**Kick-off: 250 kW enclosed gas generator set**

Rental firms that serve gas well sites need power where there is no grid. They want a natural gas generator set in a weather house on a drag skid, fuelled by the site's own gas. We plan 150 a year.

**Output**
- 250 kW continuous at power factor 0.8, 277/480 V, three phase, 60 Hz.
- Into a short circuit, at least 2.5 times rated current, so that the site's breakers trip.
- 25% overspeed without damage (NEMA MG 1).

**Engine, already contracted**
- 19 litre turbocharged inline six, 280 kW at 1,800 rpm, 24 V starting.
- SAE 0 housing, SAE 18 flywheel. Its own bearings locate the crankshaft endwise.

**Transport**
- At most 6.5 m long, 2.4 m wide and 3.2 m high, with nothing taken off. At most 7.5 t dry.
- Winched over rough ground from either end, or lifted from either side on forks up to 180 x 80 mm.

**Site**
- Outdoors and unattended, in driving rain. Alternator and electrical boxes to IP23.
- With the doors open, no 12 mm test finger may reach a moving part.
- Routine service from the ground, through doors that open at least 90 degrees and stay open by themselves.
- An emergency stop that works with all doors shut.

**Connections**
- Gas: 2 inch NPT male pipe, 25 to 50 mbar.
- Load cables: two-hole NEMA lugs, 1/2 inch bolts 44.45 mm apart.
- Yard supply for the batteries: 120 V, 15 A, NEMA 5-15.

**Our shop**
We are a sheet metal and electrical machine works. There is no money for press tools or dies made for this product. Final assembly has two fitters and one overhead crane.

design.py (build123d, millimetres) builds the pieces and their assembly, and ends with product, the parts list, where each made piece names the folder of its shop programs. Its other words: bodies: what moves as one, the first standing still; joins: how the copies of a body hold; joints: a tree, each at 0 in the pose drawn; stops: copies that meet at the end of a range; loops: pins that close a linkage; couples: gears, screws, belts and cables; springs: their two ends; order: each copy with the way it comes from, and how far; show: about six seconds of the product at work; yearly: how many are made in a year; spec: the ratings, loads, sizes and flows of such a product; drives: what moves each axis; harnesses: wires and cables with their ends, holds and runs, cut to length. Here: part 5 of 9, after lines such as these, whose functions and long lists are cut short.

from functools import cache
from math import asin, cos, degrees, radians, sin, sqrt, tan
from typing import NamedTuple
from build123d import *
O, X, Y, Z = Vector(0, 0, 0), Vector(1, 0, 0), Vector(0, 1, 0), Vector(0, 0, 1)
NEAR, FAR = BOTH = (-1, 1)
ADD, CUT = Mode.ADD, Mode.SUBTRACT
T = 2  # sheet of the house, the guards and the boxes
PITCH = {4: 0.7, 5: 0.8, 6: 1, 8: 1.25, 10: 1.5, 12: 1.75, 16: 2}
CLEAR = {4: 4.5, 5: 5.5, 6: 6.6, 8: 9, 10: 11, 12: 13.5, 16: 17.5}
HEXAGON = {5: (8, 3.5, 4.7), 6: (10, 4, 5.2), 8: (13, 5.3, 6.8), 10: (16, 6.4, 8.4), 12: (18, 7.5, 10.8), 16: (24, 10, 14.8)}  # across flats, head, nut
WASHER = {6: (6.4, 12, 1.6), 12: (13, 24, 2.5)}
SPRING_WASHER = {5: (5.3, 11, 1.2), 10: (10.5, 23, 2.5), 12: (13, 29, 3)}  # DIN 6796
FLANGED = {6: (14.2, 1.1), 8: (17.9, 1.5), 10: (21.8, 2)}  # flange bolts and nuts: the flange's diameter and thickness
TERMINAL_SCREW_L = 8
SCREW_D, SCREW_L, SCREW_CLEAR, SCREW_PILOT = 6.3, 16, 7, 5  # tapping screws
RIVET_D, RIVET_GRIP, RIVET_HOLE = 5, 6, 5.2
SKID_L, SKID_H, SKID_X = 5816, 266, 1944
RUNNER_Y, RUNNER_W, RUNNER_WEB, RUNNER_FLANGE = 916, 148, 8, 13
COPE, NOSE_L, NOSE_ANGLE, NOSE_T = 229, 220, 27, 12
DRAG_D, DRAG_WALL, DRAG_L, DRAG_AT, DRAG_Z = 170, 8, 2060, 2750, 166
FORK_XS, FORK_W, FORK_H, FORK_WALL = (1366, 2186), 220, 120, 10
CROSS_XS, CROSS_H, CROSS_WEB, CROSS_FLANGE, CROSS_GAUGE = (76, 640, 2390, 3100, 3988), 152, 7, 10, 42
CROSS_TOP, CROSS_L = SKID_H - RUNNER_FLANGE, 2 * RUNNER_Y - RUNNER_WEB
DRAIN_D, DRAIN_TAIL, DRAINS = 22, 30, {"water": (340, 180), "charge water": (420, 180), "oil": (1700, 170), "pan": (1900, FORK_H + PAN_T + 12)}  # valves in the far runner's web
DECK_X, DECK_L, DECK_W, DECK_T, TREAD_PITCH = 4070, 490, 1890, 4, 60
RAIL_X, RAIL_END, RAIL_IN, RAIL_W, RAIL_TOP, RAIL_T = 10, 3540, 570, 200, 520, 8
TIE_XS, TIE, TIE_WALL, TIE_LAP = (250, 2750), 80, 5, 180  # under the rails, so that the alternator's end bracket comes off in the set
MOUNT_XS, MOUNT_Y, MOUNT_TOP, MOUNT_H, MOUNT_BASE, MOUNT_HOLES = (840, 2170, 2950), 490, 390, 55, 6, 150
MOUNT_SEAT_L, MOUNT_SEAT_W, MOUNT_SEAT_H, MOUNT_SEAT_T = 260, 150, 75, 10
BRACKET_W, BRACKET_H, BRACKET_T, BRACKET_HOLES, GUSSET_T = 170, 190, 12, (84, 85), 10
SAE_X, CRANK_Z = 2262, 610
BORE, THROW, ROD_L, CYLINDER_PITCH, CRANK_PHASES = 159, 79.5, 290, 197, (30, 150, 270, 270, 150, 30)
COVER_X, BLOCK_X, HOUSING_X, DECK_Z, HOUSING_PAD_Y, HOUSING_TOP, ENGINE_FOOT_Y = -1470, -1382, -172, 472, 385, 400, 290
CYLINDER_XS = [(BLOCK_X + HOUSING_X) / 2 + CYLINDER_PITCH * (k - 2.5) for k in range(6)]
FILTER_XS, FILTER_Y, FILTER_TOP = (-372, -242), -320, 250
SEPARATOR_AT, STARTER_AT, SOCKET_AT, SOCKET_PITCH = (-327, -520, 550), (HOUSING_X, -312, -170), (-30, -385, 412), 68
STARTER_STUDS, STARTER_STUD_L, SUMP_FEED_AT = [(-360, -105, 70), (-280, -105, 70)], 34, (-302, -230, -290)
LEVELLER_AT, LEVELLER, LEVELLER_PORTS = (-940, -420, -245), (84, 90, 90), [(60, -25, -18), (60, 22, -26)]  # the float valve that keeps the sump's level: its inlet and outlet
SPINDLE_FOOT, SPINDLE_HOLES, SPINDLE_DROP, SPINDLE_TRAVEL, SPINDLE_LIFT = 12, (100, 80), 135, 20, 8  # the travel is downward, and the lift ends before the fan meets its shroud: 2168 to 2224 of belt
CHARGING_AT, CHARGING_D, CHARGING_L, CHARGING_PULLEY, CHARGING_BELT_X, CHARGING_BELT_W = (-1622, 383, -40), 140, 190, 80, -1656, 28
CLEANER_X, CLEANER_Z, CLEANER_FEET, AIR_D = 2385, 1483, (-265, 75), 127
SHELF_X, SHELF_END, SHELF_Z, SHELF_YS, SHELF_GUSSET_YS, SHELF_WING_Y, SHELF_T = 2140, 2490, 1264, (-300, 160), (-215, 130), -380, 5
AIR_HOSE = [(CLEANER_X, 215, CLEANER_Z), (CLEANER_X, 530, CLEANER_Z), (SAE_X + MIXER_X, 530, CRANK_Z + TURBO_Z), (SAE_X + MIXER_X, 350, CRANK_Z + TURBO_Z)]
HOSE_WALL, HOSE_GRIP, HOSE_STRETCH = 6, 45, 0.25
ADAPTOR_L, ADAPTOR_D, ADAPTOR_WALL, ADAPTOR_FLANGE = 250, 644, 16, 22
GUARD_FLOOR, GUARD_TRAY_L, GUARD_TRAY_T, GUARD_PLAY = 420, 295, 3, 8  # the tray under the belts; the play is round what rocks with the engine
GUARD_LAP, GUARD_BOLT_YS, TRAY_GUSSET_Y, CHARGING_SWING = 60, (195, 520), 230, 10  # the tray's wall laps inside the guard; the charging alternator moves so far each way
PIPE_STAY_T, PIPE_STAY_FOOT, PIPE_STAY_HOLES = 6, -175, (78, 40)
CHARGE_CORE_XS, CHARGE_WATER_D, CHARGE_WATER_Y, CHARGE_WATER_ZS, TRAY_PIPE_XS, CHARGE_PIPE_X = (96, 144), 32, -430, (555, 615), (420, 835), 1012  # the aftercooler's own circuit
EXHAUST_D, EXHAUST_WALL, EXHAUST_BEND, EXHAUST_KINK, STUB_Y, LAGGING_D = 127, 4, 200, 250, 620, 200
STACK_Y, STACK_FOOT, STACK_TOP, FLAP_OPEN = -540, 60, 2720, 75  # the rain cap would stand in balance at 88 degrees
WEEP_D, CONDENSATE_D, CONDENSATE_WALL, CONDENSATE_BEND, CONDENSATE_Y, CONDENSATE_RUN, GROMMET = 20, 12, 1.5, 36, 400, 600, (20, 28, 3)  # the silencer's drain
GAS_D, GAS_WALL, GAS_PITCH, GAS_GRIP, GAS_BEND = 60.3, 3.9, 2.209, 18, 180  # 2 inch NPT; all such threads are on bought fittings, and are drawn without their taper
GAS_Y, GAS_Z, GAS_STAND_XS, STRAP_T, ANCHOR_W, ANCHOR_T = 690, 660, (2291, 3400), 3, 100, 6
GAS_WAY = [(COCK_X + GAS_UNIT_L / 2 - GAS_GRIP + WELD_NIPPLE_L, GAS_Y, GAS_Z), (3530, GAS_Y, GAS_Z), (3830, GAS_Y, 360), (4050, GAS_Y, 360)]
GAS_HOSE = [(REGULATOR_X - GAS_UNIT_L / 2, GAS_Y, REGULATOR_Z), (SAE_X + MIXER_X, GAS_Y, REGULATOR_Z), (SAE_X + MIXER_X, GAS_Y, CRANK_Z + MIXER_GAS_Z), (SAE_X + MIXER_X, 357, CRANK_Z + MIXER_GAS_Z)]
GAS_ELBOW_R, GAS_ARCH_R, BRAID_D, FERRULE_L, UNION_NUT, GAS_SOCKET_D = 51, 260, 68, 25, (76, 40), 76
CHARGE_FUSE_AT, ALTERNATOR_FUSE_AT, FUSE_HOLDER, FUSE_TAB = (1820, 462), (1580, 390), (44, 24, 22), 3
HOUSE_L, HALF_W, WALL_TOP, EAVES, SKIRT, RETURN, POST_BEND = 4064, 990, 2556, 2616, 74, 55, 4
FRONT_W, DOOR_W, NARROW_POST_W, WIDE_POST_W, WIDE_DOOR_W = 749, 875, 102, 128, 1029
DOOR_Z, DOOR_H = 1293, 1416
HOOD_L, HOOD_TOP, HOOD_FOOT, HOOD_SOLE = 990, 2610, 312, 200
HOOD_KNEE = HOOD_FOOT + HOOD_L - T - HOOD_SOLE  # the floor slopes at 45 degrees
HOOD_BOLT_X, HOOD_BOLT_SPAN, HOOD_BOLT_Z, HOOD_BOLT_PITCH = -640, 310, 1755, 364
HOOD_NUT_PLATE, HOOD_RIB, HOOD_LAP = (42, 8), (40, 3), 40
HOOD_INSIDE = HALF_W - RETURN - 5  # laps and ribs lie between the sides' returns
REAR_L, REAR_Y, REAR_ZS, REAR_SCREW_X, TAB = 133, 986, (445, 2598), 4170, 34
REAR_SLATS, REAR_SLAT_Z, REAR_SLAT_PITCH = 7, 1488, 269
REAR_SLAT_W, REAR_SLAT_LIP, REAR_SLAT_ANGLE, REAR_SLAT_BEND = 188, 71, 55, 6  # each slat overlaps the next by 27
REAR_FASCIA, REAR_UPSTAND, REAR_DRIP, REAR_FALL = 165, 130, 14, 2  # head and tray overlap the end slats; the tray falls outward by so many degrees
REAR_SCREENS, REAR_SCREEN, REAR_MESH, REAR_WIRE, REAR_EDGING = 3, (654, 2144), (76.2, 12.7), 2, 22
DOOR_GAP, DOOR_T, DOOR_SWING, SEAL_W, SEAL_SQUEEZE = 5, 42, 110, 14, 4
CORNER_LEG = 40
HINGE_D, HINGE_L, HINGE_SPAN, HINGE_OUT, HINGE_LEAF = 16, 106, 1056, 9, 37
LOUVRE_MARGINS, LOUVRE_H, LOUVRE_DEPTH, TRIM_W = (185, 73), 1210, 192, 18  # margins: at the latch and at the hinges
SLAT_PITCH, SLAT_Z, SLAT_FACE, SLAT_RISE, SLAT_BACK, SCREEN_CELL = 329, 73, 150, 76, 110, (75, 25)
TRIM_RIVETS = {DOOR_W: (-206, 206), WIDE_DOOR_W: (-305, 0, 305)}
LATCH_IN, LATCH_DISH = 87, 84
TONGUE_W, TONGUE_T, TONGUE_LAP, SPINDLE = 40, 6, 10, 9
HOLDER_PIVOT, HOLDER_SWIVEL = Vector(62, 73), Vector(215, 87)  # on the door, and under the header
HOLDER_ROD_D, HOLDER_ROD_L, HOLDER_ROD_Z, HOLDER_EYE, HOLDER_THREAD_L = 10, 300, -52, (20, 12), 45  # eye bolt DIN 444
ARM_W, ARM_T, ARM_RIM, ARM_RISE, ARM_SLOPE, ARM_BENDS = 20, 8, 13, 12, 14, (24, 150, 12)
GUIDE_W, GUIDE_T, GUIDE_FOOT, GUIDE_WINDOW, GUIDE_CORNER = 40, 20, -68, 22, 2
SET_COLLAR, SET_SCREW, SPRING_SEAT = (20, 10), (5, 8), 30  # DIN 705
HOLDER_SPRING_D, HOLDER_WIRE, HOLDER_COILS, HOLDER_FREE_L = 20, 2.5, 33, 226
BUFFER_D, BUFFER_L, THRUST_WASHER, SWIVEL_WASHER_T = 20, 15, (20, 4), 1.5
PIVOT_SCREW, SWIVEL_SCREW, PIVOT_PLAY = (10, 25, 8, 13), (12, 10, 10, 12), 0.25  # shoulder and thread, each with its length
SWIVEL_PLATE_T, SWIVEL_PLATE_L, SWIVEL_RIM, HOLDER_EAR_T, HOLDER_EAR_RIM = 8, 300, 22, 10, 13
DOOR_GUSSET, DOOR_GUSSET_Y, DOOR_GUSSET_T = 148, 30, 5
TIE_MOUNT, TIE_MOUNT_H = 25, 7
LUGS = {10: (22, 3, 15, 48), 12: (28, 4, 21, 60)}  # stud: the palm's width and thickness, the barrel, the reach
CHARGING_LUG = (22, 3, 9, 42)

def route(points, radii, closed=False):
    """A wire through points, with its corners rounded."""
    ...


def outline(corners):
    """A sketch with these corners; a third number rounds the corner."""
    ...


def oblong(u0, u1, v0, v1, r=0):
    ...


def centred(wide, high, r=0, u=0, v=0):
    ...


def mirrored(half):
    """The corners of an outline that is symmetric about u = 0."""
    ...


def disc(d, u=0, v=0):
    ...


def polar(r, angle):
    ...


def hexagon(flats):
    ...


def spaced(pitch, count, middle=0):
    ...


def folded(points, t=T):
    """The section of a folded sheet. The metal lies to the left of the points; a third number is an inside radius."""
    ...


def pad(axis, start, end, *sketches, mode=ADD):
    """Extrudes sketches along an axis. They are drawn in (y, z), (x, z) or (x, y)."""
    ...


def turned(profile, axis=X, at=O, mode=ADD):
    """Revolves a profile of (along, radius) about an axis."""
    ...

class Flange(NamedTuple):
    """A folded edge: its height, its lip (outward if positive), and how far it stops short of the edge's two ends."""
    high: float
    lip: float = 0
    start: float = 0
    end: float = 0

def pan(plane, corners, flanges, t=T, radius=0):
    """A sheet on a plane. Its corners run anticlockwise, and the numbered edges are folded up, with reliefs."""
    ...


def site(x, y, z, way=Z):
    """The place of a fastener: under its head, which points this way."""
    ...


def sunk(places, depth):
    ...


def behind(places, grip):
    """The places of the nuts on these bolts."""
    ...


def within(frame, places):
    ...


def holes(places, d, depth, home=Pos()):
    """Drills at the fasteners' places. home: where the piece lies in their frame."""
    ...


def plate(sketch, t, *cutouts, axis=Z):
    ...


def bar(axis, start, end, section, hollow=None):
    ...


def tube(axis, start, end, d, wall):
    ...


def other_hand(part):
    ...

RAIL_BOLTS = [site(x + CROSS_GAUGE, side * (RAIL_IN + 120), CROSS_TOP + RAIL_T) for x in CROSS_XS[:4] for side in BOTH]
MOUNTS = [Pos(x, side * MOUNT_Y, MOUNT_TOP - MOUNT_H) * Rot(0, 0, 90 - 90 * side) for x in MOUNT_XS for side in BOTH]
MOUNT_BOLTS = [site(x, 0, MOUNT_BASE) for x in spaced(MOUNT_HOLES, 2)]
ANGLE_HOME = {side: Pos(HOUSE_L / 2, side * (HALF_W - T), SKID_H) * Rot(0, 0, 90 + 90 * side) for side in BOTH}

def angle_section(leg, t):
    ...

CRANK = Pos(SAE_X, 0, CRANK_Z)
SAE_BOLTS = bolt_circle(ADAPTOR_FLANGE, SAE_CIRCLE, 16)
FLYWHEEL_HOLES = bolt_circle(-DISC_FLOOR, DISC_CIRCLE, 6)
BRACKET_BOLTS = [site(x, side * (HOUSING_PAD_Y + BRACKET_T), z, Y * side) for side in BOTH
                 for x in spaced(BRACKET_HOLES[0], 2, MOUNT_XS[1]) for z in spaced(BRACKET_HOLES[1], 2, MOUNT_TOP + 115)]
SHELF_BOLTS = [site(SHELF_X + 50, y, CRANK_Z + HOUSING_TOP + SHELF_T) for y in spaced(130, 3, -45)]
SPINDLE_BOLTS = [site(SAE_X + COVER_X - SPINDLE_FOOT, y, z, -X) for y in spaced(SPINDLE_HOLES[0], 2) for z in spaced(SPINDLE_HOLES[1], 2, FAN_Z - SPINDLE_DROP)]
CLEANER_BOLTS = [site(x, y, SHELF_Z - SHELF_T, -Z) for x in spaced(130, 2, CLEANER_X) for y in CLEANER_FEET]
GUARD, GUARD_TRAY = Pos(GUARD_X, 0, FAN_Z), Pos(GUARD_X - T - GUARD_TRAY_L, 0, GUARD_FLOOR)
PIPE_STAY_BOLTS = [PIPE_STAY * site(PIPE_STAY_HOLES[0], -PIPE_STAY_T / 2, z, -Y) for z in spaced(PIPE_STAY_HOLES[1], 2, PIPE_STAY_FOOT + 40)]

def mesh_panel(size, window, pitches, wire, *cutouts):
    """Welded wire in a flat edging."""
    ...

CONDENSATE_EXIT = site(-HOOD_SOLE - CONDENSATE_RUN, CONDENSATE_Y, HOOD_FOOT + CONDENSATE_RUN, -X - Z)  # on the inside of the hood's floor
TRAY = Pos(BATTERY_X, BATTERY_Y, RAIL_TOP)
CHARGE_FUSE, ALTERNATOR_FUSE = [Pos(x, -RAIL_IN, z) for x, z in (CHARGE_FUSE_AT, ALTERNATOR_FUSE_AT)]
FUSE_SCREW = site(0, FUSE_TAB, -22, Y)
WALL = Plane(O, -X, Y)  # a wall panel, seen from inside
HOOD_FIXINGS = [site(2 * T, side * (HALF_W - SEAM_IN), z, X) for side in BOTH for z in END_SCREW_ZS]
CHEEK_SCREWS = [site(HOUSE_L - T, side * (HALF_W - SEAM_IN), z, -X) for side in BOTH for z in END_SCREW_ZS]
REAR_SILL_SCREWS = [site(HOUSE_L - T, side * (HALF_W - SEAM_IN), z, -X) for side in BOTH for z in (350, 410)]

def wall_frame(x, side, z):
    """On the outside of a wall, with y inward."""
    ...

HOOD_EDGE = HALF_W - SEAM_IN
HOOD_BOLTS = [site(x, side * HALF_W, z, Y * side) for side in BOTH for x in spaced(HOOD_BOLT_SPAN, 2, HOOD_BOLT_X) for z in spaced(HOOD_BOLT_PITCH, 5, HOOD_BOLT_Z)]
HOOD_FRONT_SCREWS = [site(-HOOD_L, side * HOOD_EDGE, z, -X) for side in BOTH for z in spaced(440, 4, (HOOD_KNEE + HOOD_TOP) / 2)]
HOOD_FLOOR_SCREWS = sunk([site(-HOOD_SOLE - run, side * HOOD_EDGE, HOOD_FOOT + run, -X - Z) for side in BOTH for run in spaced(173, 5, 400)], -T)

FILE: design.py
KNEE_SCREWS = sunk([site(T - HOOD_L + HOOD_LAP / 2, y, HOOD_KNEE - HOOD_LAP / 2, -X - Z) for y in spaced(330, 6)], -T)
FLOOR_RIBS = [Plane((-HOOD_SOLE - run, 0, HOOD_FOOT + run), X - Z, X + Z).location for run in (250, 520)]
FRONT_RIBS = [Pos(T - HOOD_L, 0, z) * Rot(180, 0, 0) for z in spaced(500, 2, (HOOD_KNEE + HOOD_TOP) / 2)]
GRILLE_SCREWS = [site(x, side * HOOD_EDGE, HOOD_TOP + T) for side in BOTH for x in spaced(400, 3, -HOOD_L / 2)]
GRILLE_FRONT_SCREWS = [site(25 - HOOD_L, y, HOOD_TOP + T) for y in spaced(600, 3)]
REAR_TRAY, REAR_HEAD = Pos(HOUSE_L, 0, REAR_ZS[0]) * Rot(0, REAR_FALL, 0), Pos(HOUSE_L, 0, REAR_ZS[1]) * Rot(180, 0, 0)
REAR_SLAT_ZS = spaced(REAR_SLAT_PITCH, REAR_SLATS, REAR_SLAT_Z)
REAR_SCREWS = [site(REAR_SCREW_X, side * REAR_Y, z, Y * side) for side in BOTH for z in (REAR_ZS[0] + TAB / 2, *REAR_SLAT_ZS, REAR_ZS[1] - TAB / 2)]
REAR_SLAT_PLACES = [Pos(REAR_SCREW_X, 0, z) * Rot(0, REAR_SLAT_ANGLE, 0) * Pos(-32, 0, -20) for z in REAR_SLAT_ZS]
REAR_LIPS = [(slat * Pos(-REAR_SLAT_W / 2, 0, 0)).position + Z * REAR_SLAT_LIP / 2 for slat in REAR_SLAT_PLACES]  # the screens lie on these
REAR_SCREEN_PLACES = [Pos(REAR_LIPS[0].X - T, y, sum(REAR_ZS) / 2 + 1) for y in spaced(REAR_SCREEN[0] + 1, REAR_SCREENS)]
REAR_SCREEN_SCREWS = [site(lip.X - T, y, lip.Z, -X) for screen in REAR_SCREEN_PLACES for y in spaced(REAR_SCREEN[0] - REAR_EDGING, 2, screen.position.Y) for lip in REAR_LIPS[::2]]


@cache
def make_hood_side():
    home, top = Pos(0, -HALF_W, HOOD_FOOT), HOOD_TOP - T - HOOD_FOOT
    with BuildPart() as side:
        pan(WALL, [(0, 0), (HOOD_SOLE, 0), (HOOD_L - T, HOOD_KNEE - HOOD_FOOT), (HOOD_L - T, top), (0, top)],
            dict.fromkeys((1, 2, 3, 4), Flange(RETURN)) | {1: Flange(RETURN, start=20)}, radius=POST_BEND)
        holes(HOOD_BOLTS, CLEAR[10], T, home)
        holes(HOOD_FIXINGS, CLEAR[10], 4 * T, home)
        holes(HOOD_FRONT_SCREWS + HOOD_FLOOR_SCREWS + GRILLE_SCREWS, SCREW_PILOT, 4 * T, home)
    return side.part


def make_far_hood_side():
    return other_hand(make_hood_side())


def make_hood_rim():
    with BuildPart() as rim:
        pad(X, 0.5 - HOOD_L / 2, HOOD_L / 2 - 0.5, folded([(-0.3, EAVES - SKIRT - HOOD_TOP - 4), (-0.3, -T), (RETURN, -T)]))
        holes(GRILLE_SCREWS, SCREW_CLEAR, 2 * T, wall_frame(-HOOD_L / 2, NEAR, HOOD_TOP))
    return rim.part


def make_hood_front():
    """Its foot is folded to lap inside the floor."""
    home, high = Pos(-HOOD_L, 0, HOOD_KNEE), HOOD_TOP - HOOD_KNEE
    with BuildPart() as front:
        pad(Y, -HALF_W, HALF_W, folded([(45, high), (0, high), (0, T), (T + HOOD_LAP, -HOOD_LAP)]))
        pad(X, 0, RETURN, *[oblong(side * HOOD_INSIDE, side * HALF_W, *zs) for side in BOTH for zs in ((-RETURN, 5), (high - 5, high))], mode=CUT)
        holes(HOOD_FRONT_SCREWS, SCREW_CLEAR, T, home)
        holes(GRILLE_FRONT_SCREWS + KNEE_SCREWS, SCREW_PILOT, 2 * T + 1, home)
    return front.part


def make_hood_floor():
    run = HOOD_KNEE - HOOD_FOOT - 1
    with BuildPart() as floor:
        pad(Y, -HALF_W, HALF_W, folded([(-1 - T, HOOD_LAP), (-1 - T, 0), (-HOOD_SOLE, 0), (-HOOD_SOLE - run, run)]))
        pad(Z, -T, HOOD_LAP, *[oblong(-3 * T, 0, side * HOOD_INSIDE, side * HALF_W) for side in BOTH], mode=CUT)
        pad(Z, -T, 0, *[disc(20, -HOOD_SOLE / 2, y) for y in spaced(1200, 2)], mode=CUT)  # rain drains
        holes(HOOD_FLOOR_SCREWS + KNEE_SCREWS, SCREW_CLEAR, T + 1, Pos(0, 0, HOOD_FOOT))
        holes(sunk([CONDENSATE_EXIT], -T), GROMMET[0], T + 1, Pos(0, 0, HOOD_FOOT))
    return floor.part


def make_hood_rib():
    """Rain runs off round its ends."""
    return bar(Y, -HOOD_INSIDE, HOOD_INSIDE, angle_section(*HOOD_RIB))


def make_outlet_grille():
    stack = Vector(HOOD_BOLT_X + HOOD_L / 2, STACK_Y)
    cells = [centred(92, 92, 0, x, y) for x in spaced(98, 9, 10) for y in spaced(98, 19) if max(abs(x - stack.X), abs(y - stack.Y)) > 125]
    with BuildPart() as grille:
        pad(Z, 0, T, centred(HOOD_L - 10, 2 * HALF_W - 20, 5))
        pad(Z, 0, T, disc(EXHAUST_D + 16, stack.X, stack.Y), *cells, mode=CUT)
        holes(GRILLE_SCREWS + GRILLE_FRONT_SCREWS, SCREW_CLEAR, T, Pos(-HOOD_L / 2, 0, HOOD_TOP))
    return grille.part


def make_rear_sill():
    with BuildPart() as panel:
        pan(Plane.YZ, oblong(-REAR_Y, REAR_Y, DECK_T + 2, REAR_ZS[0] - SKID_H - 1), {2: Flange(25)})
        pad(X, 0, T, disc(GAS_SOCKET_D + 8, GAS_Y, GAS_WAY[-1][2] - SKID_H), mode=CUT)
        holes(REAR_SILL_SCREWS, SCREW_PILOT, 2 * T, Pos(HOUSE_L, 0, SKID_H))
    return panel.part


@cache
def make_rear_cheek():
    home = Pos(HOUSE_L, -REAR_Y, REAR_ZS[0])
    with BuildPart() as cheek:
        pad(Z, 0, REAR_ZS[1] - REAR_ZS[0], folded([(0, RETURN), (0, 0), (REAR_L, 0)]))
        holes(CHEEK_SCREWS, SCREW_PILOT, 2 * T, home)
        holes(REAR_SCREWS, SCREW_CLEAR, T, home)
    return cheek.part


def make_far_rear_cheek():
    return other_hand(make_rear_cheek())


def make_rear_plate():
    """The louvre's head."""
    half, back = REAR_Y - T, T + 0.5
    with BuildPart() as cover:
        pan(Plane.XY, [(back, -half, T), (REAR_L, -half), (REAR_L, half), (back, half, T)], {0: Flange(TAB, start=20), 1: Flange(REAR_FASCIA), 2: Flange(TAB, end=20)})
        holes(REAR_SCREWS, SCREW_PILOT, 2 * T, REAR_HEAD)
    return cover.part


def make_rear_tray():
    """It catches what the slats shed. Its upstand is inside, and its drip edge outside, over the deck."""
    half, back = REAR_Y - T, T + 0.5
    with BuildPart() as tray:
        pan(Plane.XY, oblong(back + 3 * T, REAR_L - 3 * T, -half, half), {0: Flange(TAB + 4, start=14, end=6), 2: Flange(TAB + 4, start=6, end=14)})
        pad(Y, RETURN - 10 - REAR_Y, REAR_Y - RETURN + 10, folded([(back, REAR_UPSTAND), (back, 0), (TAB, 0)]))
        pad(Y, 5 * T - half, half - 5 * T, folded([(REAR_L - TAB, 0), (REAR_L - T, 0), (REAR_L - T, -REAR_DRIP)]))
        holes(REAR_SCREWS, SCREW_PILOT, 2 * T, REAR_TRAY)
    return tray.part


def make_rear_screen():
    spots = [place.position for place in within(REAR_SCREEN_PLACES[0].inverse(), REAR_SCREEN_SCREWS[:len(REAR_SCREEN_SCREWS) // REAR_SCREENS])]
    return mesh_panel(REAR_SCREEN, [size - 2 * REAR_EDGING for size in REAR_SCREEN], REAR_MESH, REAR_WIRE, *[disc(SCREW_CLEAR, spot.Y, spot.Z) for spot in spots])


def make_rear_slat():
    half, (run, rise) = REAR_SLAT_W / 2, polar(REAR_SLAT_LIP, 90 - REAR_SLAT_ANGLE)
    with BuildPart() as slat:
        pad(Y, 4 * T - REAR_Y, REAR_Y - 4 * T, folded([(-half - run, rise), (-half, 0, REAR_SLAT_BEND), (half, 0, REAR_SLAT_BEND), (half + run, -rise)]))
        pad(X, -30, 50, folded(mirrored([(T - REAR_Y, TAB), (T - REAR_Y, 0)])))
        holes(REAR_SCREWS + REAR_SCREEN_SCREWS, SCREW_PILOT, 2 * T + 1, REAR_SLAT_PLACES[0])
    return slat.part


# ---------------------------------------------------------------- Doors: about the middle of the opening, hinges toward +x, y inward

LATCH_SCREWS = [site(x, -4, z, -Y) for x in (-46, 40) for z in spaced(76, 2)]
TRIM_Z = (LOUVRE_H - TRIM_W) / 2
LOUVRE_IN, LOUVRE_OUT = TRIM_Z - 17, TRIM_Z + 16


def louvre_width(wide):
    return wide - sum(LOUVRE_MARGINS)


def door(wide, louvred):
    with BuildPart() as leaf:
        pan(WALL, centred(wide - 2 * DOOR_GAP, DOOR_H - 2 * DOOR_GAP), dict.fromkeys(range(4), Flange(DOOR_T)))
        pad(Y, 0, T, disc(LATCH_DISH + 1, LATCH_IN - wide / 2), mode=CUT)
        holes(within(Pos(LATCH_IN - wide / 2, 0, 0), LATCH_SCREWS), CLEAR[5], 4 + T)
        if louvred:
            middle = (LOUVRE_MARGINS[0] - LOUVRE_MARGINS[1]) / 2
            pad(Y, 0, T, centred(louvre_width(wide), LOUVRE_H - 2 * TRIM_W, 2, middle), *[disc(RIVET_HOLE, middle + x, end * TRIM_Z) for x in TRIM_RIVETS[wide] for end in BOTH], mode=CUT)
    return leaf.part


def make_solid_door():
    return door(DOOR_W, False)


def make_louvre_door():
    return door(DOOR_W, True)


def make_wide_louvre_door():
    return door(WIDE_DOOR_W, True)


def make_door_corner():
    """It joins two flanges of a door, and closes the edge that meets the seal."""
    return bar(Y, 2 * T, DOOR_T, folded([(0, CORNER_LEG), (0, 0), (CORNER_LEG, 0)]))


def louvre_blade(wide, section, rivet_z=None, screen=False):
    with BuildPart() as blade:
        pad(X, -louvre_width(wide) / 2, louvre_width(wide) / 2, folded(section))
        if rivet_z:
            pad(Y, 0, 2 * T, *[disc(RIVET_HOLE, x, rivet_z) for x in TRIM_RIVETS[wide]], mode=CUT)
        if screen:
            pad(Z, -T, T, *[centred(SCREEN_CELL[0] - 3, SCREEN_CELL[1] - 3, 0, x, y) for x in spaced(SCREEN_CELL[0], louvre_width(wide) // SCREEN_CELL[0])
                            for y in spaced(SCREEN_CELL[1], 6, LOUVRE_DEPTH / 2 + 6)], mode=CUT)
    return blade.part


def slat_section(face):
    return [(LOUVRE_DEPTH - T, SLAT_RISE + SLAT_BACK), (LOUVRE_DEPTH - T, SLAT_RISE), (T, 0), (T, -face)]


HEAD_SECTION = [(T, LOUVRE_OUT - LOUVRE_IN), (T, 0), (LOUVRE_DEPTH - 3 * T, 0)]


def make_slat():
    return louvre_blade(DOOR_W, slat_section(SLAT_FACE))


def make_wide_slat():
    return louvre_blade(WIDE_DOOR_W, slat_section(SLAT_FACE))


def make_sill_slat():
    return louvre_blade(DOOR_W, slat_section(LOUVRE_OUT - LOUVRE_IN), LOUVRE_IN - TRIM_Z)


def make_wide_sill_slat():
    return louvre_blade(WIDE_DOOR_W, slat_section(LOUVRE_OUT - LOUVRE_IN), LOUVRE_IN - TRIM_Z)


def make_louvre_head():
    return louvre_blade(DOOR_W, HEAD_SECTION, TRIM_Z - LOUVRE_IN, screen=True)


def make_wide_louvre_head():
    return louvre_blade(WIDE_DOOR_W, HEAD_SECTION, TRIM_Z - LOUVRE_IN, screen=True)


def make_louvre_cheek():
    back = LOUVRE_DEPTH + 4
    return plate([(T, -LOUVRE_OUT, 2), (back, SLAT_RISE - LOUVRE_IN - 12, 6), (back, LOUVRE_OUT, 6), (T, LOUVRE_OUT, 2)], T, axis=X)


def louvre_trim(wide):
    return plate(centred(louvre_width(wide), TRIM_W, 1), T, *[disc(RIVET_HOLE, x) for x in TRIM_RIVETS[wide]], axis=Y)


def make_louvre_trim():
    return louvre_trim(DOOR_W)


def make_wide_louvre_trim():
    return louvre_trim(WIDE_DOOR_W)


def door_seal(wide):
    """A hollow bulb that the door's edge squeezes by 24%. It is drawn solid"""
    with BuildPart() as seal:
        pad(Y, DOOR_T - SEAL_SQUEEZE, RETURN, centred(wide, DOOR_H))
        pad(Y, 0, RETURN, centred(wide - 2 * SEAL_W, DOOR_H - 2 * SEAL_W), mode=CUT)
        fillet(seal.edges().group_by(Axis.Y)[0], SEAL_W / 2 - 2)
    return seal.part


def make_door_seal():
    return door_seal(DOOR_W)


def make_wide_door_seal():
    return door_seal(WIDE_DOOR_W)


def make_hinge_pin():
    """The lower half of a lift-off hinge, welded in the corner of the post."""
    with BuildPart() as half:
        turned([(-HINGE_L / 2, 0), (-HINGE_L / 2, HINGE_D / 2, 3), (0, HINGE_D / 2), (0, 4.95), (35, 4.95, 2), (35, 0)], Z)
        pad(Z, 3 - HINGE_L / 2, -1, oblong(-DOOR_GAP / 2, DOOR_GAP / 2, 6, HINGE_LEAF))
    return half.part


def make_hinge_socket():
    with BuildPart() as half:
        turned([(HINGE_L / 2, 0), (HINGE_L / 2, HINGE_D / 2, 3), (0, HINGE_D / 2), (0, 5), (37, 5), (37, 0)], Z)
        pad(Z, 1, HINGE_L / 2 - 3, oblong(-DOOR_GAP / 2, DOOR_GAP / 2, 6, HINGE_LEAF))
    return half.part


def make_latch_housing():
    shield = [(-58, -52, 14), (8, -66, 70), (52, -46, 65), (78, 0, 12), (52, 46, 65), (8, 66, 70), (-58, 52, 14)]
    with BuildPart() as housing:
        pad(Y, -4, 0, shield)
        turned([(0, 0), (0, LATCH_DISH / 2), (22, LATCH_DISH / 2, 8), (22, 20), (44, 20), (44, 0)], Y)
        pad(Y, 44, 51, oblong(-19, -11, 4, 9), oblong(4, 9, -19, -11))  # stops
        turned([(-4, 0), (-4, LATCH_DISH / 2 - 3), (18, LATCH_DISH / 2 - 3, 6), (18, 7.05), (44, 7.05), (44, 0)], Y, mode=CUT)
        holes(LATCH_SCREWS, CLEAR[5], 4)
    return housing.part


def make_latch_lock():
    return plate(disc(18), 2, centred(2, 9), axis=Y)


def make_latch_handle():
    with BuildPart() as handle:
        pad(Y, -10, 8, centred(20, 72, 9))
        turned([(0, 0), (0, 13), (17.9, 13), (17.9, 7), (44.1, 7), (44.1, 10), (RETURN, 10), (RETURN, 0)], Y)
        pad(Y, 45, 51, oblong(-19, 0, -4, 4))
        pad(Y, RETURN, RETURN + TONGUE_T - 0.3, centred(SPINDLE, SPINDLE))
        holes([site(0, RETURN + TONGUE_T, 0, Y)], 6, 16)
    return handle.part


def make_latch_tongue():
    reach = LATCH_IN + TONGUE_LAP
    with BuildPart() as tongue:
        pad(Z, -TONGUE_W / 2, TONGUE_W / 2, folded([(-reach - 32, 9), (-reach, 0), (18, 0)], TONGUE_T))  # the bent tip leads it in behind the post
        pad(Y, 0, TONGUE_T, centred(SPINDLE + 0.2, SPINDLE + 0.2), mode=CUT)
    return tongue.part


# ---------------------------------------------------------------- Door holders: x from the pivot on the door, along the rod

def holder_span(angle):
    """From the pivot on the door to the swivel under the header. It is least at 28 degrees: short of that the spring shuts the door, and beyond it holds it open."""
    return (HOLDER_SWIVEL - HOLDER_PIVOT.rotate(Axis.Z, -angle)).length


ROD_EYE_FOOT, ROD_EYE_TOP = spaced(HOLDER_EYE[1], 2, HOLDER_ROD_Z)
EAR_TOP, ARM_FOOT, GUIDE_TOP = ROD_EYE_FOOT - PIVOT_PLAY, ROD_EYE_TOP + THRUST_WASHER[1] + PIVOT_PLAY, T + SWIVEL_PLATE_T + SWIVEL_WASHER_T - SWIVEL_SCREW[1]
GUIDE_WINDOW_Z, BUFFER_X = ARM_FOOT + ARM_RISE + (ARM_RISE + ARM_T) / 2, holder_span(DOOR_SWING) + GUIDE_T / 2
ARM_TAIL = BUFFER_X + BUFFER_L + HEXAGON[HOLDER_ROD_D][2]
HOLDER_SPRING_L = holder_span(0) - GUIDE_T / 2 - SPRING_SEAT
ARM_LINE = [Vector(x, 0, ARM_FOOT + ARM_T / 2 + rise) for x, rise in ((-ARM_RIM, 0), (ARM_RIM, 0), (ARM_RIM + ARM_RISE / tan(radians(ARM_SLOPE)), ARM_RISE), (ARM_TAIL + ARM_T / 2, ARM_RISE))]
ARM_LINE += [Vector(ARM_TAIL + ARM_T / 2, 0, HOLDER_ROD_Z - ARM_RIM)]
TAIL_NUT = site(ARM_TAIL + ARM_T, 0, HOLDER_ROD_Z, X) * Rot(0, 0, 30)

def make_swivel_plate():
    """It lies on the header's bottom return and reaches to its end return, which takes the twist."""
    (x, y, _), root, edge = HOLDER_SWIVEL, HINGE_OUT + 2 * T, HINGE_OUT + RETURN
    corners = [(T - DOOR_GAP / 2, root), (SWIVEL_PLATE_L, root), (SWIVEL_PLATE_L, edge, 8), (x + SWIVEL_RIM, y + SWIVEL_RIM, 20), (x - SWIVEL_RIM, y + SWIVEL_RIM, 20),
               (2 * x - SWIVEL_PLATE_L, edge, 20), (T - DOOR_GAP / 2, edge)]
    return plate(corners, SWIVEL_PLATE_T, disc(SWIVEL_SCREW[0] + 0.5, x, y))


def make_door_gusset():
    """It stiffens the door's top corner, where the holder pulls."""
    snipe, toe = CORNER_LEG + 2 * T, 8
    return bar(Y, DOOR_GUSSET_Y, DOOR_GUSSET_Y + DOOR_GUSSET_T, [(snipe, 0), (DOOR_GUSSET - toe, 0), (DOOR_GUSSET - toe, toe), (toe, DOOR_GUSSET - toe), (0, DOOR_GUSSET - toe), (0, snipe)])


def make_holder_ear():
    root = HINGE_OUT + DOOR_GUSSET_Y + DOOR_GUSSET_T - HOLDER_PIVOT.Y
    return plate(mirrored([(28, root), (HOLDER_EAR_RIM, HOLDER_EAR_RIM, 12)]), HOLDER_EAR_T, disc(PIVOT_SCREW[2]))


def make_holder_arm():
    with BuildPart() as arm:
        sweep(Plane(ARM_LINE[0], Y, X) * outline(centred(ARM_W, ARM_T)), route(ARM_LINE, (0, *ARM_BENDS, 0)))
        holes([site(0, 0, ARM_FOOT + ARM_T)], PIVOT_SCREW[0] + 0.5, ARM_T)
        holes([TAIL_NUT], CLEAR[HOLDER_ROD_D], ARM_T)
    return arm.part


def make_holder_rod():
    with BuildPart() as rod:
        pad(X, 0, HOLDER_ROD_L, disc(HOLDER_ROD_D, 0, HOLDER_ROD_Z))
        pad(Z, ROD_EYE_FOOT, ROD_EYE_TOP, disc(HOLDER_EYE[0]))
        pad(Z, ROD_EYE_FOOT, ROD_EYE_TOP, disc(PIVOT_SCREW[0] + 0.1), mode=CUT)
    return rod.part


def guide_block(window):
    with BuildPart() as guide:
        pad(Z, GUIDE_FOOT, GUIDE_TOP, centred(GUIDE_T, GUIDE_W))
        pad(X, -GUIDE_T / 2, GUIDE_T / 2, Pos(0, GUIDE_WINDOW_Z) * outline(window), disc(CLEAR[HOLDER_ROD_D], 0, HOLDER_ROD_Z), mode=CUT)
        pad(Z, GUIDE_WINDOW_Z, GUIDE_TOP, disc(SWIVEL_SCREW[2]), mode=CUT)
    return guide.part


def make_holder_guide():
    """It swivels under the header. The rod slides in its hole and the arm in its window, which is high enough to pass the arm's curve."""
    return guide_block(centred(GUIDE_WINDOW, GUIDE_WINDOW, GUIDE_CORNER))


def make_holder_spring():
    """2.2 N/mm. It presses the open door against the buffer, and it takes 18 Nm at the hinge to pull the door back over centre."""
    return tube(Z, 0, HOLDER_SPRING_L, HOLDER_SPRING_D, HOLDER_WIRE)


def make_set_collar():
    d, long = SET_COLLAR
    with BuildPart() as collar:
        turned(oblong(-long / 2, long / 2, HOLDER_ROD_D / 2 + 0.02, d / 2))
        holes([site(0, 0, -d / 2, -Z)], SET_SCREW[0], d / 2)
    return collar.part


def make_set_screw():
    d, long = SET_SCREW
    with BuildPart() as screw:
        turned([(-long, 0), (-long, 0.38 * d), (0.12 * d - long, d / 2), (0, d / 2), (0, 0)], Z)
        pad(Z, -0.6 * d, 0, hexagon(d / 2), mode=CUT)
    return screw.part


def make_holder_buffer():
    return plate(disc(BUFFER_D), BUFFER_L, disc(HOLDER_ROD_D - 2 * HOSE_STRETCH), axis=X)


def make_thrust_washer():
    return plate(disc(THRUST_WASHER[0]), THRUST_WASHER[1], disc(PIVOT_SCREW[0] + 0.5))


def make_swivel_washer():
    return plate(disc(THRUST_WASHER[0]), SWIVEL_WASHER_T, disc(SWIVEL_SCREW[0] + 0.5))


def make_shoulder_screw(shoulder, grip, d, long):
    with BuildPart() as screw:
        turned([(-grip - long, 0), (-grip - long, d / 2), (-grip, d / 2), (-grip, shoulder / 2), (0, shoulder / 2), (0, shoulder / 2 + 3), (d - 1, shoulder / 2 + 3), (d - 1, 0)], Z)
        pad(Z, d / 2 - 1, d, hexagon(d / 2 + 1), mode=CUT)
    return screw.part


# ---------------------------------------------------------------- Cable fittings

def make_cable_lug(d, sizes=None):
    wide, t, barrel, reach = sizes or LUGS[d]
    with BuildPart() as lug:
        pad(Z, 0, t, oblong(-wide / 2, wide, -wide / 2, wide / 2, d / 2))
        turned([(wide - 8, 0), (wide - 8, barrel / 4), (wide - 2, barrel / 2), (reach, barrel / 2), (reach, 0)], at=Z * (barrel / 2 + 0.5))
        pad(Z, 0, t, disc(CLEAR[d] - 0.5), mode=CUT)
    return lug.part


def make_charging_lug():
    return make_cable_lug(12, CHARGING_LUG)


def make_tie_mount():
    with BuildPart() as mount:
        pad(Z, 0, 2, centred(TIE_MOUNT, TIE_MOUNT, 3))
        pad(Z, 2, TIE_MOUNT_H, centred(12, 8, 1))
        pad(Z, 2, 5, centred(6, 8), mode=CUT)
    return mount.part


# ---------------------------------------------------------------- Places, joins and order of assembly

GREEN, BLACK, CHARCOAL = "#2fa582 paint", "#232325 paint", "#2b2c31 paint"
PLACES, PIECES, JOINS = {}, {}, []
BODIES, JOINTS, STOPS, LOOPS = {"frame": ["Runner-1"]}, [], [], []


def made(material, finish, *names, **more):
    PIECES.update({name: {"folder": name.lower().replace(" ", "_"), "material": material, "finish": finish, **more} for name in names})


def bought(name, title, material, finish, grams, **more):
    PIECES[name] = {"bought": title, "material": material, "finish": finish, "grams": grams, **more}


def thread(d, start, end, male=False, pitch=None):
    return {"male": male, "d": d, "pitch": pitch or PITCH[d], "from": start, "to": end}


def tapped(places, d, depth, home=Pos()):
    return [thread(d, p.position, (p * Pos(0, 0, -depth)).position) for p in within(home.inverse(), places)]


def gas_thread(mouth, way, male=False):
    return thread(GAS_D, mouth, mouth + way * (GAS_GRIP + 4), male, GAS_PITCH)


def put(piece, *places):
    """Places copies of a piece, and gives their names."""
    row = PLACES.setdefault(piece, [])
    row += places
    return [f"{piece}-{k + 1}" for k in range(len(row) - len(places), len(row))]


def join(how, copies, others):
    JOINS.extend([a, b, how] for a in copies for b in others)


def join_pairs(how, copies, others):
    JOINS.extend([a, b, how] for a, b in zip(copies, others))


def fit(copies, way=Z, travel=300):
    return [{"put": copies, "from": way, "travel": travel}]


def lay(copies, **how):
    return [{"put": copies, **how}]


def group(name, steps, way=Z, travel=300, **how):
    return [{"group": name, "steps": steps}, *(lay(["@" + name], **how) if how else fit(["@" + name], way, travel))]


def members(steps):
    return [copy for step in steps for copy in step.get("put") or members(step["steps"]) if copy[0] != "@"]


def drive_in(piece, places, travel, *onward):
    """The steps that put fasteners in along their axes. onward: further moves out of a tight place, for the far half of the pattern."""
    ways, middle = {}, sum(place.position.Y for place in places) / len(places)
    for copy, place in zip(put(piece, *places), places):
        side = NEAR if onward and place.position.Y < middle - 1 else FAR
        ways.setdefault((tuple(round(v, 6) + 0 for v in place.z_axis.direction), side), []).append(copy)
    return [{"put": copies, "path": [Vector(way) * travel, *[Vector(x, side * y, z) for x, y, z in onward]]} for (way, side), copies in ways.items()]


def standard(piece, title, places, *way):
    PIECES[piece] = {"bought": title, "finish": "zinc steel"}
    return drive_in(piece, places, *way)


def bolts(d, length, places, *onward):
    return standard(f"Bolt M{d}x{length}", f"ISO4017 M{d}x{length}", places, length + 3, *onward)


def nuts(d, places, *way):
    return standard(f"Nut M{d}", f"ISO4032 M{d}", places, *way)


def lock_nuts(d, places, *way):
    return standard(f"Lock nut M{d}", f"ISO7040 M{d}", places, *way)


def cap_screws(d, length, places):
    return standard(f"Cap screw M{d}x{length}", f"ISO4762 M{d}x{length}", places, length + 3)


def bolts_and_nuts(d, length, places, grip, *onward, nut_way=()):
    return bolts(d, length, places, *onward) + lock_nuts(d, behind(places, grip), length - grip + 3, *nut_way)


def flange_bolts(d, length, places, *onward):
    piece = f"Flange bolt M{d}x{length}"
    bought(piece, f"serrated flange bolt DIN 6921 M{d}x{length}, grade 8.8", "steel", "zinc steel", d * (d + length) // 12, threads=[thread(d, O, Z * -length, male=True)])
    return drive_in(piece, places, length + 3, *onward)


def flange_nuts(d, places, *way):
    bought(f"Flange nut M{d}", f"all-metal flange lock nut DIN 6927 M{d}", "steel", "zinc steel", d, threads=[thread(d, O, Z * (HEXAGON[d][2] + FLANGED[d][1]))])
    return drive_in(f"Flange nut M{d}", places, *way)


def terminal_screws(places):
    bought("Terminal screw", f"socket screw M5x{TERMINAL_SCREW_L} with captive conical washer", "steel", "zinc steel", 3,
           threads=[thread(5, O, Z * (SPRING_WASHER[5][2] - TERMINAL_SCREW_L), male=True)])
    return drive_in("Terminal screw", places, TERMINAL_SCREW_L + 3)


def button_screws_and_nuts(d, length, places, grip):
    return standard(f"Button screw M{d}x{length}", f"ISO7380 M{d}x{length}", places, length + 3) + lock_nuts(d, behind(places, grip), 120)


def bolts_on_washers(d, length, places):
    return standard(f"Washer M{d}", f"ISO7089 M{d}", places, 20) + bolts(d, length, sunk(places, -WASHER[d][2]))


def spring_washers(d, places, *onward):
    bought(f"Spring washer M{d}", f"conical washer DIN 6796 M{d}", "spring steel", "zinc steel", d * d // 12)
    return drive_in(f"Spring washer M{d}", places, 20, *onward)


def bolts_on_spring_washers(d, length, places, *onward):
    return spring_washers(d, places, *onward) + bolts(d, length, sunk(places, -SPRING_WASHER[d][2]), *onward)


def screws(places, *onward):
    return standard("Tapping screw", f"TAPPING {SCREW_D}x{SCREW_L}", places, SCREW_L + 3, *onward)


def rivets(places):
    return standard("Rivet", f"RIVET {RIVET_D}x{RIVET_GRIP}", places, 15)


# Skid and inner frame: MIG fillet welds, but for the cut ends of the runners' lower flanges at the fork tubes, where the groove is filled to the flange's full thickness
made("structural steel S355", BLACK, "Runner", "Far runner", "Cross member")
made("mild steel S235", BLACK, "Nose plate", "Drag pipe", "Pipe cap", "Fork tube", "Drip pan", "Deck bearer", "Base angle", "Far base angle")
made("mild steel S235", GREEN, "Frame rail", "Far frame rail", "Frame tie", "Mount seat", "Front beam", "Beam web", "Rear bracket", "Bracket gusset")
bought("Deck", f"steel tread plate {DECK_W} x {DECK_L} x {DECK_T}", "mild steel S235", "#b9b6b4 paint", 30000)
bought("Drain valve", "weld-in drain ball valve, 1/2 inch, with hose tail and plug", "mild steel S235", BLACK, 280)
bought("Rubber mount", "captive rubber anti-vibration mount, 700 kg, M16", "steel", "black rubber", 2600, threads=tapped([site(0, 0, MOUNT_H)], 16, 32))


def skid_steps():
    near, far = put("Runner", Pos(SKID_X, -RUNNER_Y, 0)), put("Far runner", Pos(SKID_X, RUNNER_Y, 0))
    forks = put("Fork tube", *[Pos(x, 0, 0) for x in FORK_XS])
    crosses = put("Cross member", *[Pos(x, 0, CROSS_TOP - CROSS_H) * Rot(0, 0, 90 if x < RAIL_END else -90) for x in CROSS_XS])
    drip_pan = put("Drip pan", Pos(CROSS_XS[1], 0, FORK_H))
    pipes = put("Drag pipe", *[Pos(SKID_X + end * DRAG_AT, 0, DRAG_Z) for end in BOTH])
    bearer, deck = put("Deck bearer", Pos(DECK_X + DECK_L - 10, 0, SKID_H) * Rot(0, 180, 0)), put("Deck", Pos(DECK_X, 0, SKID_H))
    angles = put("Base angle", ANGLE_HOME[NEAR]) + put("Far base angle", ANGLE_HOME[FAR])
    join("weld", forks + crosses + pipes + deck + drip_pan, near + far)
    join("weld", drip_pan, crosses[1:3])
    join_pairs("weld", angles + deck, near + far + bearer)
    steps = lay(near) + fit(forks + crosses, Y) + fit(drip_pan, Y, 2000) + fit(far, Y) + fit(pipes, Y, 2200) + fit(angles) + group("deck", lay(deck) + fit(bearer, -Z))
    for side, beam in zip(BOTH, (near, far)):
        caps = put("Pipe cap", *[site(SKID_X + end * DRAG_AT, side * DRAG_L / 2, DRAG_Z, Y * side) for end in BOTH])
        noses = put("Nose plate", *[Pos(SKID_X + end * (SKID_L / 2 - NOSE_L), side * RUNNER_Y, 0) * Rot(0, 0, 90 - 90 * end) * Rot(0, -NOSE_ANGLE, 0) * Pos(0, 0, -NOSE_T) for end in BOTH])
        join_pairs("weld", caps + noses, pipes + beam * 2)
        steps += fit(caps + noses, Y * side)
    valves = put("Drain valve", *[Pos(x, RUNNER_Y + RUNNER_WEB / 2, z) for x, z in DRAINS.values()])
    join("weld", valves, far)
    return steps + fit(valves, Y)


PAST_PIPES = [Z * 10, X * 95, Z * 300]  # the way of the mounts and the front beam, which lie under the ends of the tray's pipes


def guard_tray_steps():
    tray, pipes = put("Guard tray", GUARD_TRAY), put("Tray pipe", *[Pos(TRAY_PIPE_XS[0], CHARGE_WATER_Y, z) for z in CHARGE_WATER_ZS])
    gussets = put("Tray gusset", *[GUARD_TRAY * Pos(GUARD_TRAY_L - GUARD_TRAY_T, side * TRAY_GUSSET_Y - GUARD_TRAY_T / 2, GUARD_TRAY_T) for side in BOTH])
    join("weld", gussets + pipes, tray)
    steps = lay(tray) + fit(gussets) + fit(pipes, X, 500)
    for x, way in zip(TRAY_PIPE_XS, (-X, X)):
        beads = put("Small beaded end", *[site(x, CHARGE_WATER_Y, z, way) for z in CHARGE_WATER_ZS])
        join_pairs("weld", beads, pipes)
        steps += fit(beads, way)
    return steps


def frame_steps():
    rails = put("Frame rail", Pos(RAIL_X, -RAIL_IN, CROSS_TOP)) + put("Far frame rail", Pos(RAIL_X, RAIL_IN, CROSS_TOP))
    ties, seats = put("Frame tie", *[Pos(x, 0, CROSS_TOP - TIE) for x in TIE_XS]), put("Mount seat", *MOUNTS)
    tray, guard = put("Battery tray", TRAY), guard_tray_steps()
    fuses = put("Charge fuse", CHARGE_FUSE) + put("Alternator fuse", ALTERNATOR_FUSE)
    past_tray = [Y * -150, X * 60, Z * 300]
    join("weld", ties + members(guard)[:1], rails)
    join_pairs("weld", seats + tray, rails * 4)
    return (group("inner frame", lay(ties[:1]) + fit(rails) + fit(ties[1:], -Z) + fit(seats + tray) + group("guard tray", guard)) + bolts(16, 40, RAIL_BOLTS)
            + lock_nuts(16, behind(RAIL_BOLTS, RAIL_T + CROSS_FLANGE), 25, X * 60, Y * 115)
            + fit(fuses, Y) + button_screws_and_nuts(6, 20, [fuse * FUSE_SCREW for fuse in (CHARGE_FUSE, ALTERNATOR_FUSE)], FUSE_TAB + RAIL_T)
            + FITTINGS[rails[0]] + FITTINGS[rails[1]] + lay(put("Rubber mount", *MOUNTS), path=PAST_PIPES)
            + bolts_and_nuts(12, 35, [mount * bolt for mount in MOUNTS for bolt in MOUNT_BOLTS], MOUNT_BASE + MOUNT_SEAT_T, *past_tray, nut_way=past_tray))


# Engine and air cleaner
ENGINE = "natural gas engine, 19 litre turbocharged inline six, 280 kW at 1800 rpm, 24 V starting, with 24 V 45 A charging alternator, SAE 0 housing"
bought("Engine block", ENGINE, "cast iron", GREEN, 928000,
       threads=tapped(sunk(SAE_BOLTS, ADAPTOR_FLANGE), 12, 26) + tapped(sunk(BRACKET_BOLTS, BRACKET_T), 16, 32, CRANK)
       + tapped(sunk(SHELF_BOLTS, SHELF_T) + sunk(SPINDLE_BOLTS, SPINDLE_FOOT), 12, 26, CRANK)
       + tapped(sunk(PIPE_STAY_BOLTS, PIPE_STAY_T), 8, 12, CRANK))
bought("Crankshaft", ENGINE, "steel", "steel", 380000, threads=tapped(FLYWHEEL_HOLES, 16, 32))
bought("Connecting rod", ENGINE, "steel", "steel", 8000)
bought("Piston", ENGINE, "aluminium", "aluminium", 6500)
bought("Cylinder head", ENGINE, "cast iron", GREEN, 55000)
bought("Aftercooler", ENGINE, "aluminium", GREEN, 85000)
bought("Exhaust manifold", ENGINE, "cast iron", "#4a403b paint", 85000)
bought("Compressor", ENGINE, "aluminium", GREEN, 24000, threads=[gas_thread(Y * GAS_GRIP + GAS_HOSE[-1] - CRANK.position, -Y, male=True)])
bought("Charging alternator", ENGINE, "aluminium", GREEN, 8000)
bought("Charging pulley", ENGINE, "steel", "steel", 1500)
bought("Oil filter", ENGINE, "steel", "#d42a2a paint", 2000)
bought("Starter", ENGINE, "steel", GREEN, 28000, threads=[thread(12, stud, Z * STARTER_STUD_L + stud, male=True) for stud in STARTER_STUDS])
bought("Breather", ENGINE, "aluminium", GREEN, 3500)
bought("Breather hose", ENGINE, "rubber NBR", "black rubber", 500)
bought("Drain hose", ENGINE, "rubber NBR", "black rubber", 300)
bought("Oil leveller", ENGINE, "aluminium", GREEN, 1400)
bought("Sight glass", ENGINE, "PC", "#8a6a4a plastic", 100)
bought("Leveller hose", ENGINE, "rubber NBR", "black rubber", 500)
bought("Air cleaner", "dry air cleaner, 13 inch, with element", "PP", GREEN, 11000, threads=tapped(sunk(CLEANER_BOLTS, SHELF_T), 10, 20, Pos(CLEANER_X, 0, CLEANER_Z)))
bought("Air hose", f"intake hose, bore {AIR_D}", "rubber EPDM", "black rubber", 2700)
bought("Air clip", "worm drive hose clip 130-150", "stainless steel 304", "stainless steel", 55, flexible=True)
made("mild steel S235", GREEN, "Cleaner shelf", "Shelf gusset")


def clip_hose(piece, hose, points, stubs):
    """The step that closes a clip on each end of a hose."""
    ends = [site(*a, Vector(a) - Vector(b)) for a, b in (points[:2], points[:-3:-1])]
    clips = put(piece, *sunk(ends, HOSE_GRIP / 2))
    join("press", stubs, hose)  # stretched over them by hand
    join("clamp", clips, hose)
    return lay(clips, in_place="opened")


def running_gear():
    """Pistons and rods, each on its crank."""
    copies = []
    for k, (x, phase) in enumerate(zip(CYLINDER_XS, CRANK_PHASES), 1):
        y, z = polar(THROW, 90 + phase)
        high = z + sqrt(ROD_L ** 2 - y ** 2)
        big_end, small_end = CRANK * Pos(x, y, z), CRANK * Pos(x, 0, high)
        BODIES[f"rod {k}"] = put("Connecting rod", big_end * Rot(degrees(asin(y / ROD_L)), 0, 0))
        BODIES[f"piston {k}"] = put("Piston", small_end)
        JOINTS.append({"name": f"piston {k}", "type": "slide", "on": "frame", "moves": f"piston {k}",
                       "at": small_end.position, "axis": Z, "range": [ROD_L - THROW - high, ROD_L + THROW - high]})
        JOINTS.append({"name": f"rod {k}", "type": "hinge", "on": f"piston {k}", "moves": f"rod {k}", "at": small_end.position, "axis": X})
        LOOPS.append({"between": [f"rod {k}", "crank"], "at": big_end.position, "axis": X})
        copies += BODIES[f"rod {k}"] + BODIES[f"piston {k}"]
    return copies


def engine_steps():
    BODIES["crank"] = put("Crankshaft", CRANK)
    JOINTS.append({"name": "crank", "type": "hinge", "on": "frame", "moves": "crank", "at": CRANK.position + X * HOUSING_X, "axis": X})
    separator, charging, leveller = CRANK * Pos(SEPARATOR_AT), CRANK * Pos(CHARGING_AT), CRANK * Pos(LEVELLER_AT)
    BODIES["charging pulley"] = put("Charging pulley", charging)
    JOINTS.append({"name": "charging pulley", "type": "hinge", "on": "frame", "moves": "charging pulley", "at": charging.position + X * 20, "axis": X})
    engine = (put("Engine block", CRANK) + BODIES["crank"] + running_gear() + put("Cylinder head", *[CRANK * Pos(x, 0, DECK_Z) for x in CYLINDER_XS])
              + put("Aftercooler", CRANK) + put("Exhaust manifold", CRANK) + put("Compressor", CRANK) + put("Starter", CRANK * Pos(STARTER_AT))
              + put("Oil filter", *[CRANK * Pos(x, FILTER_Y, FILTER_TOP) for x in FILTER_XS]) + put("Charging alternator", charging) + BODIES["charging pulley"]
              + put("Breather", separator) + put("Breather hose", separator * Pos(-100, 0, 165)) + put("Drain hose", separator)
              + put("Oil leveller", leveller) + put("Sight glass", leveller * Pos(0, -LEVELLER[1] / 2, 0)) + put("Leveller hose", leveller * Pos(LEVELLER_PORTS[1])))
    steps = lay(engine)
    for side, top in zip(BOTH, sunk(MOUNTS[2:4], -MOUNT_H)):
        bracket = put("Rear bracket", top)
        gussets = put("Bracket gusset", *[top * Pos(x - GUSSET_T / 2, HOUSING_PAD_Y + BRACKET_T - MOUNT_Y, BRACKET_T) for x in spaced(BRACKET_W - 3 * GUSSET_T, 2)])
        join("weld", gussets, bracket)
        steps += group(bracket[0].lower(), lay(bracket) + fit(gussets, Y * side), X)
    return steps + bolts(16, 40, BRACKET_BOLTS)


def air_steps():
    shelf, gussets = put("Cleaner shelf", Pos(SAE_X, 0, CRANK_Z + HOUSING_TOP)), put("Shelf gusset", *[Pos(SAE_X, y, SHELF_Z - SHELF_T) for y in SHELF_GUSSET_YS])
    cleaner, hose = put("Air cleaner", Pos(CLEANER_X, 0, CLEANER_Z)), put("Air hose", Pos(AIR_HOSE[0]))
    join("weld", gussets, shelf)
    return (group("cleaner shelf", lay(shelf) + fit(gussets, X)) + bolts(12, 25, SHELF_BOLTS) + fit(cleaner, Z, 500) + bolts(10, 20, CLEANER_BOLTS)
            + fit(hose, Y) + clip_hose("Air clip", hose, AIR_HOSE, cleaner + ["Compressor-1"]))


made("cast iron", GREEN, "Adaptor", "End bracket")
made("aluminium A356", "aluminium", "Rotor fan")
made("steel C45", "steel", "Shaft", "Coupling hub")
made("mild steel S235", GREEN, "Barrel", "Front ring", "Rear ring", "Foot pad", "Foot web", "Lifting lug", "Housing seat", "Landing bar", "Bearing cap", "Inner bearing cap")
made("steel DC01", GREEN, "Outlet guard", "Guard cheek", "Guard floor", "Inlet screen", "Lead trunk")
made("spring steel", "blackened steel", "Flex disc")
made("mild steel S235", "zinc steel", "Clamp ring")
made("structural steel S355", "steel", "Coil support", "Nut bar")
made("stainless steel 304", "stainless steel", "Balance ring", "Balance weight", "Brace cap")
made("aramid paper", "#e8dfc4 plastic", "Slot liner", "Slot separator", "Coil collar")
made("insulation winding", "#e8dfc4 plastic", "Pole wrap")
made("copper ETP", "copper", "Damper plate", "Damper bar")
made("copper ETP", "tin", "Rectifier plate")
made("G10 laminate", "#b9b06a plastic", "Slot wedge", "Pole end", "Coil brace", "Rectifier hub")
made("electrical steel M400-50A", "steel", "Stator core", "Rotor core", "Exciter stator", "Exciter rotor")
made("copper winding", "copper", "Stator winding", "Field coil", "Exciter coil", "Exciter winding")
bought("Magnet rotor", "rotor of a permanent magnet generator (PMG), 8 poles, with drive pin", "steel", "steel", 3400)
bought("Magnet stator", "stator of a permanent magnet generator (PMG) in its case, 3 phases, 70 V 6 A at 1800 rpm", "aluminium", GREEN, 3200)
bought("Key", "parallel key DIN 6885 A 28 x 16 x 63", "steel C45", "steel", 200)
bought("Circlip", "circlip DIN 471 70 x 2.5", "spring steel", "blackened steel", 22, flexible=True)
bought("Hub circlip", "circlip DIN 471 85 x 3", "spring steel", "blackened steel", 36, flexible=True)
bought("Diode", "stud diode 70 A 1200 V, M8, cathode on the stud", "copper", "tin", 17, threads=[thread(8, O, Z * -11, male=True)])
bought("Reverse diode", "stud diode 70 A 1200 V, M8, anode on the stud", "copper", "tin", 17, threads=[thread(8, O, Z * -11, male=True)])
bought("Varistor", "metal oxide varistor with strap terminals, 320 V, clamps at 840 V, 400 J", "PBT-GF30", "black plastic", 35)
bought("Brace sleeve", "steel spacer sleeve 13 x 8.4 x 50", "steel C45", "zinc steel", 39)
PIECES["Bearing inner ring"] = PIECES["Bearing outer ring"] = {"bought": "BEARING 6314"}


def on_axis(x, turn=0):
    return CRANK * Pos(x, 0, 0) * Rot(turn, 0, 0)
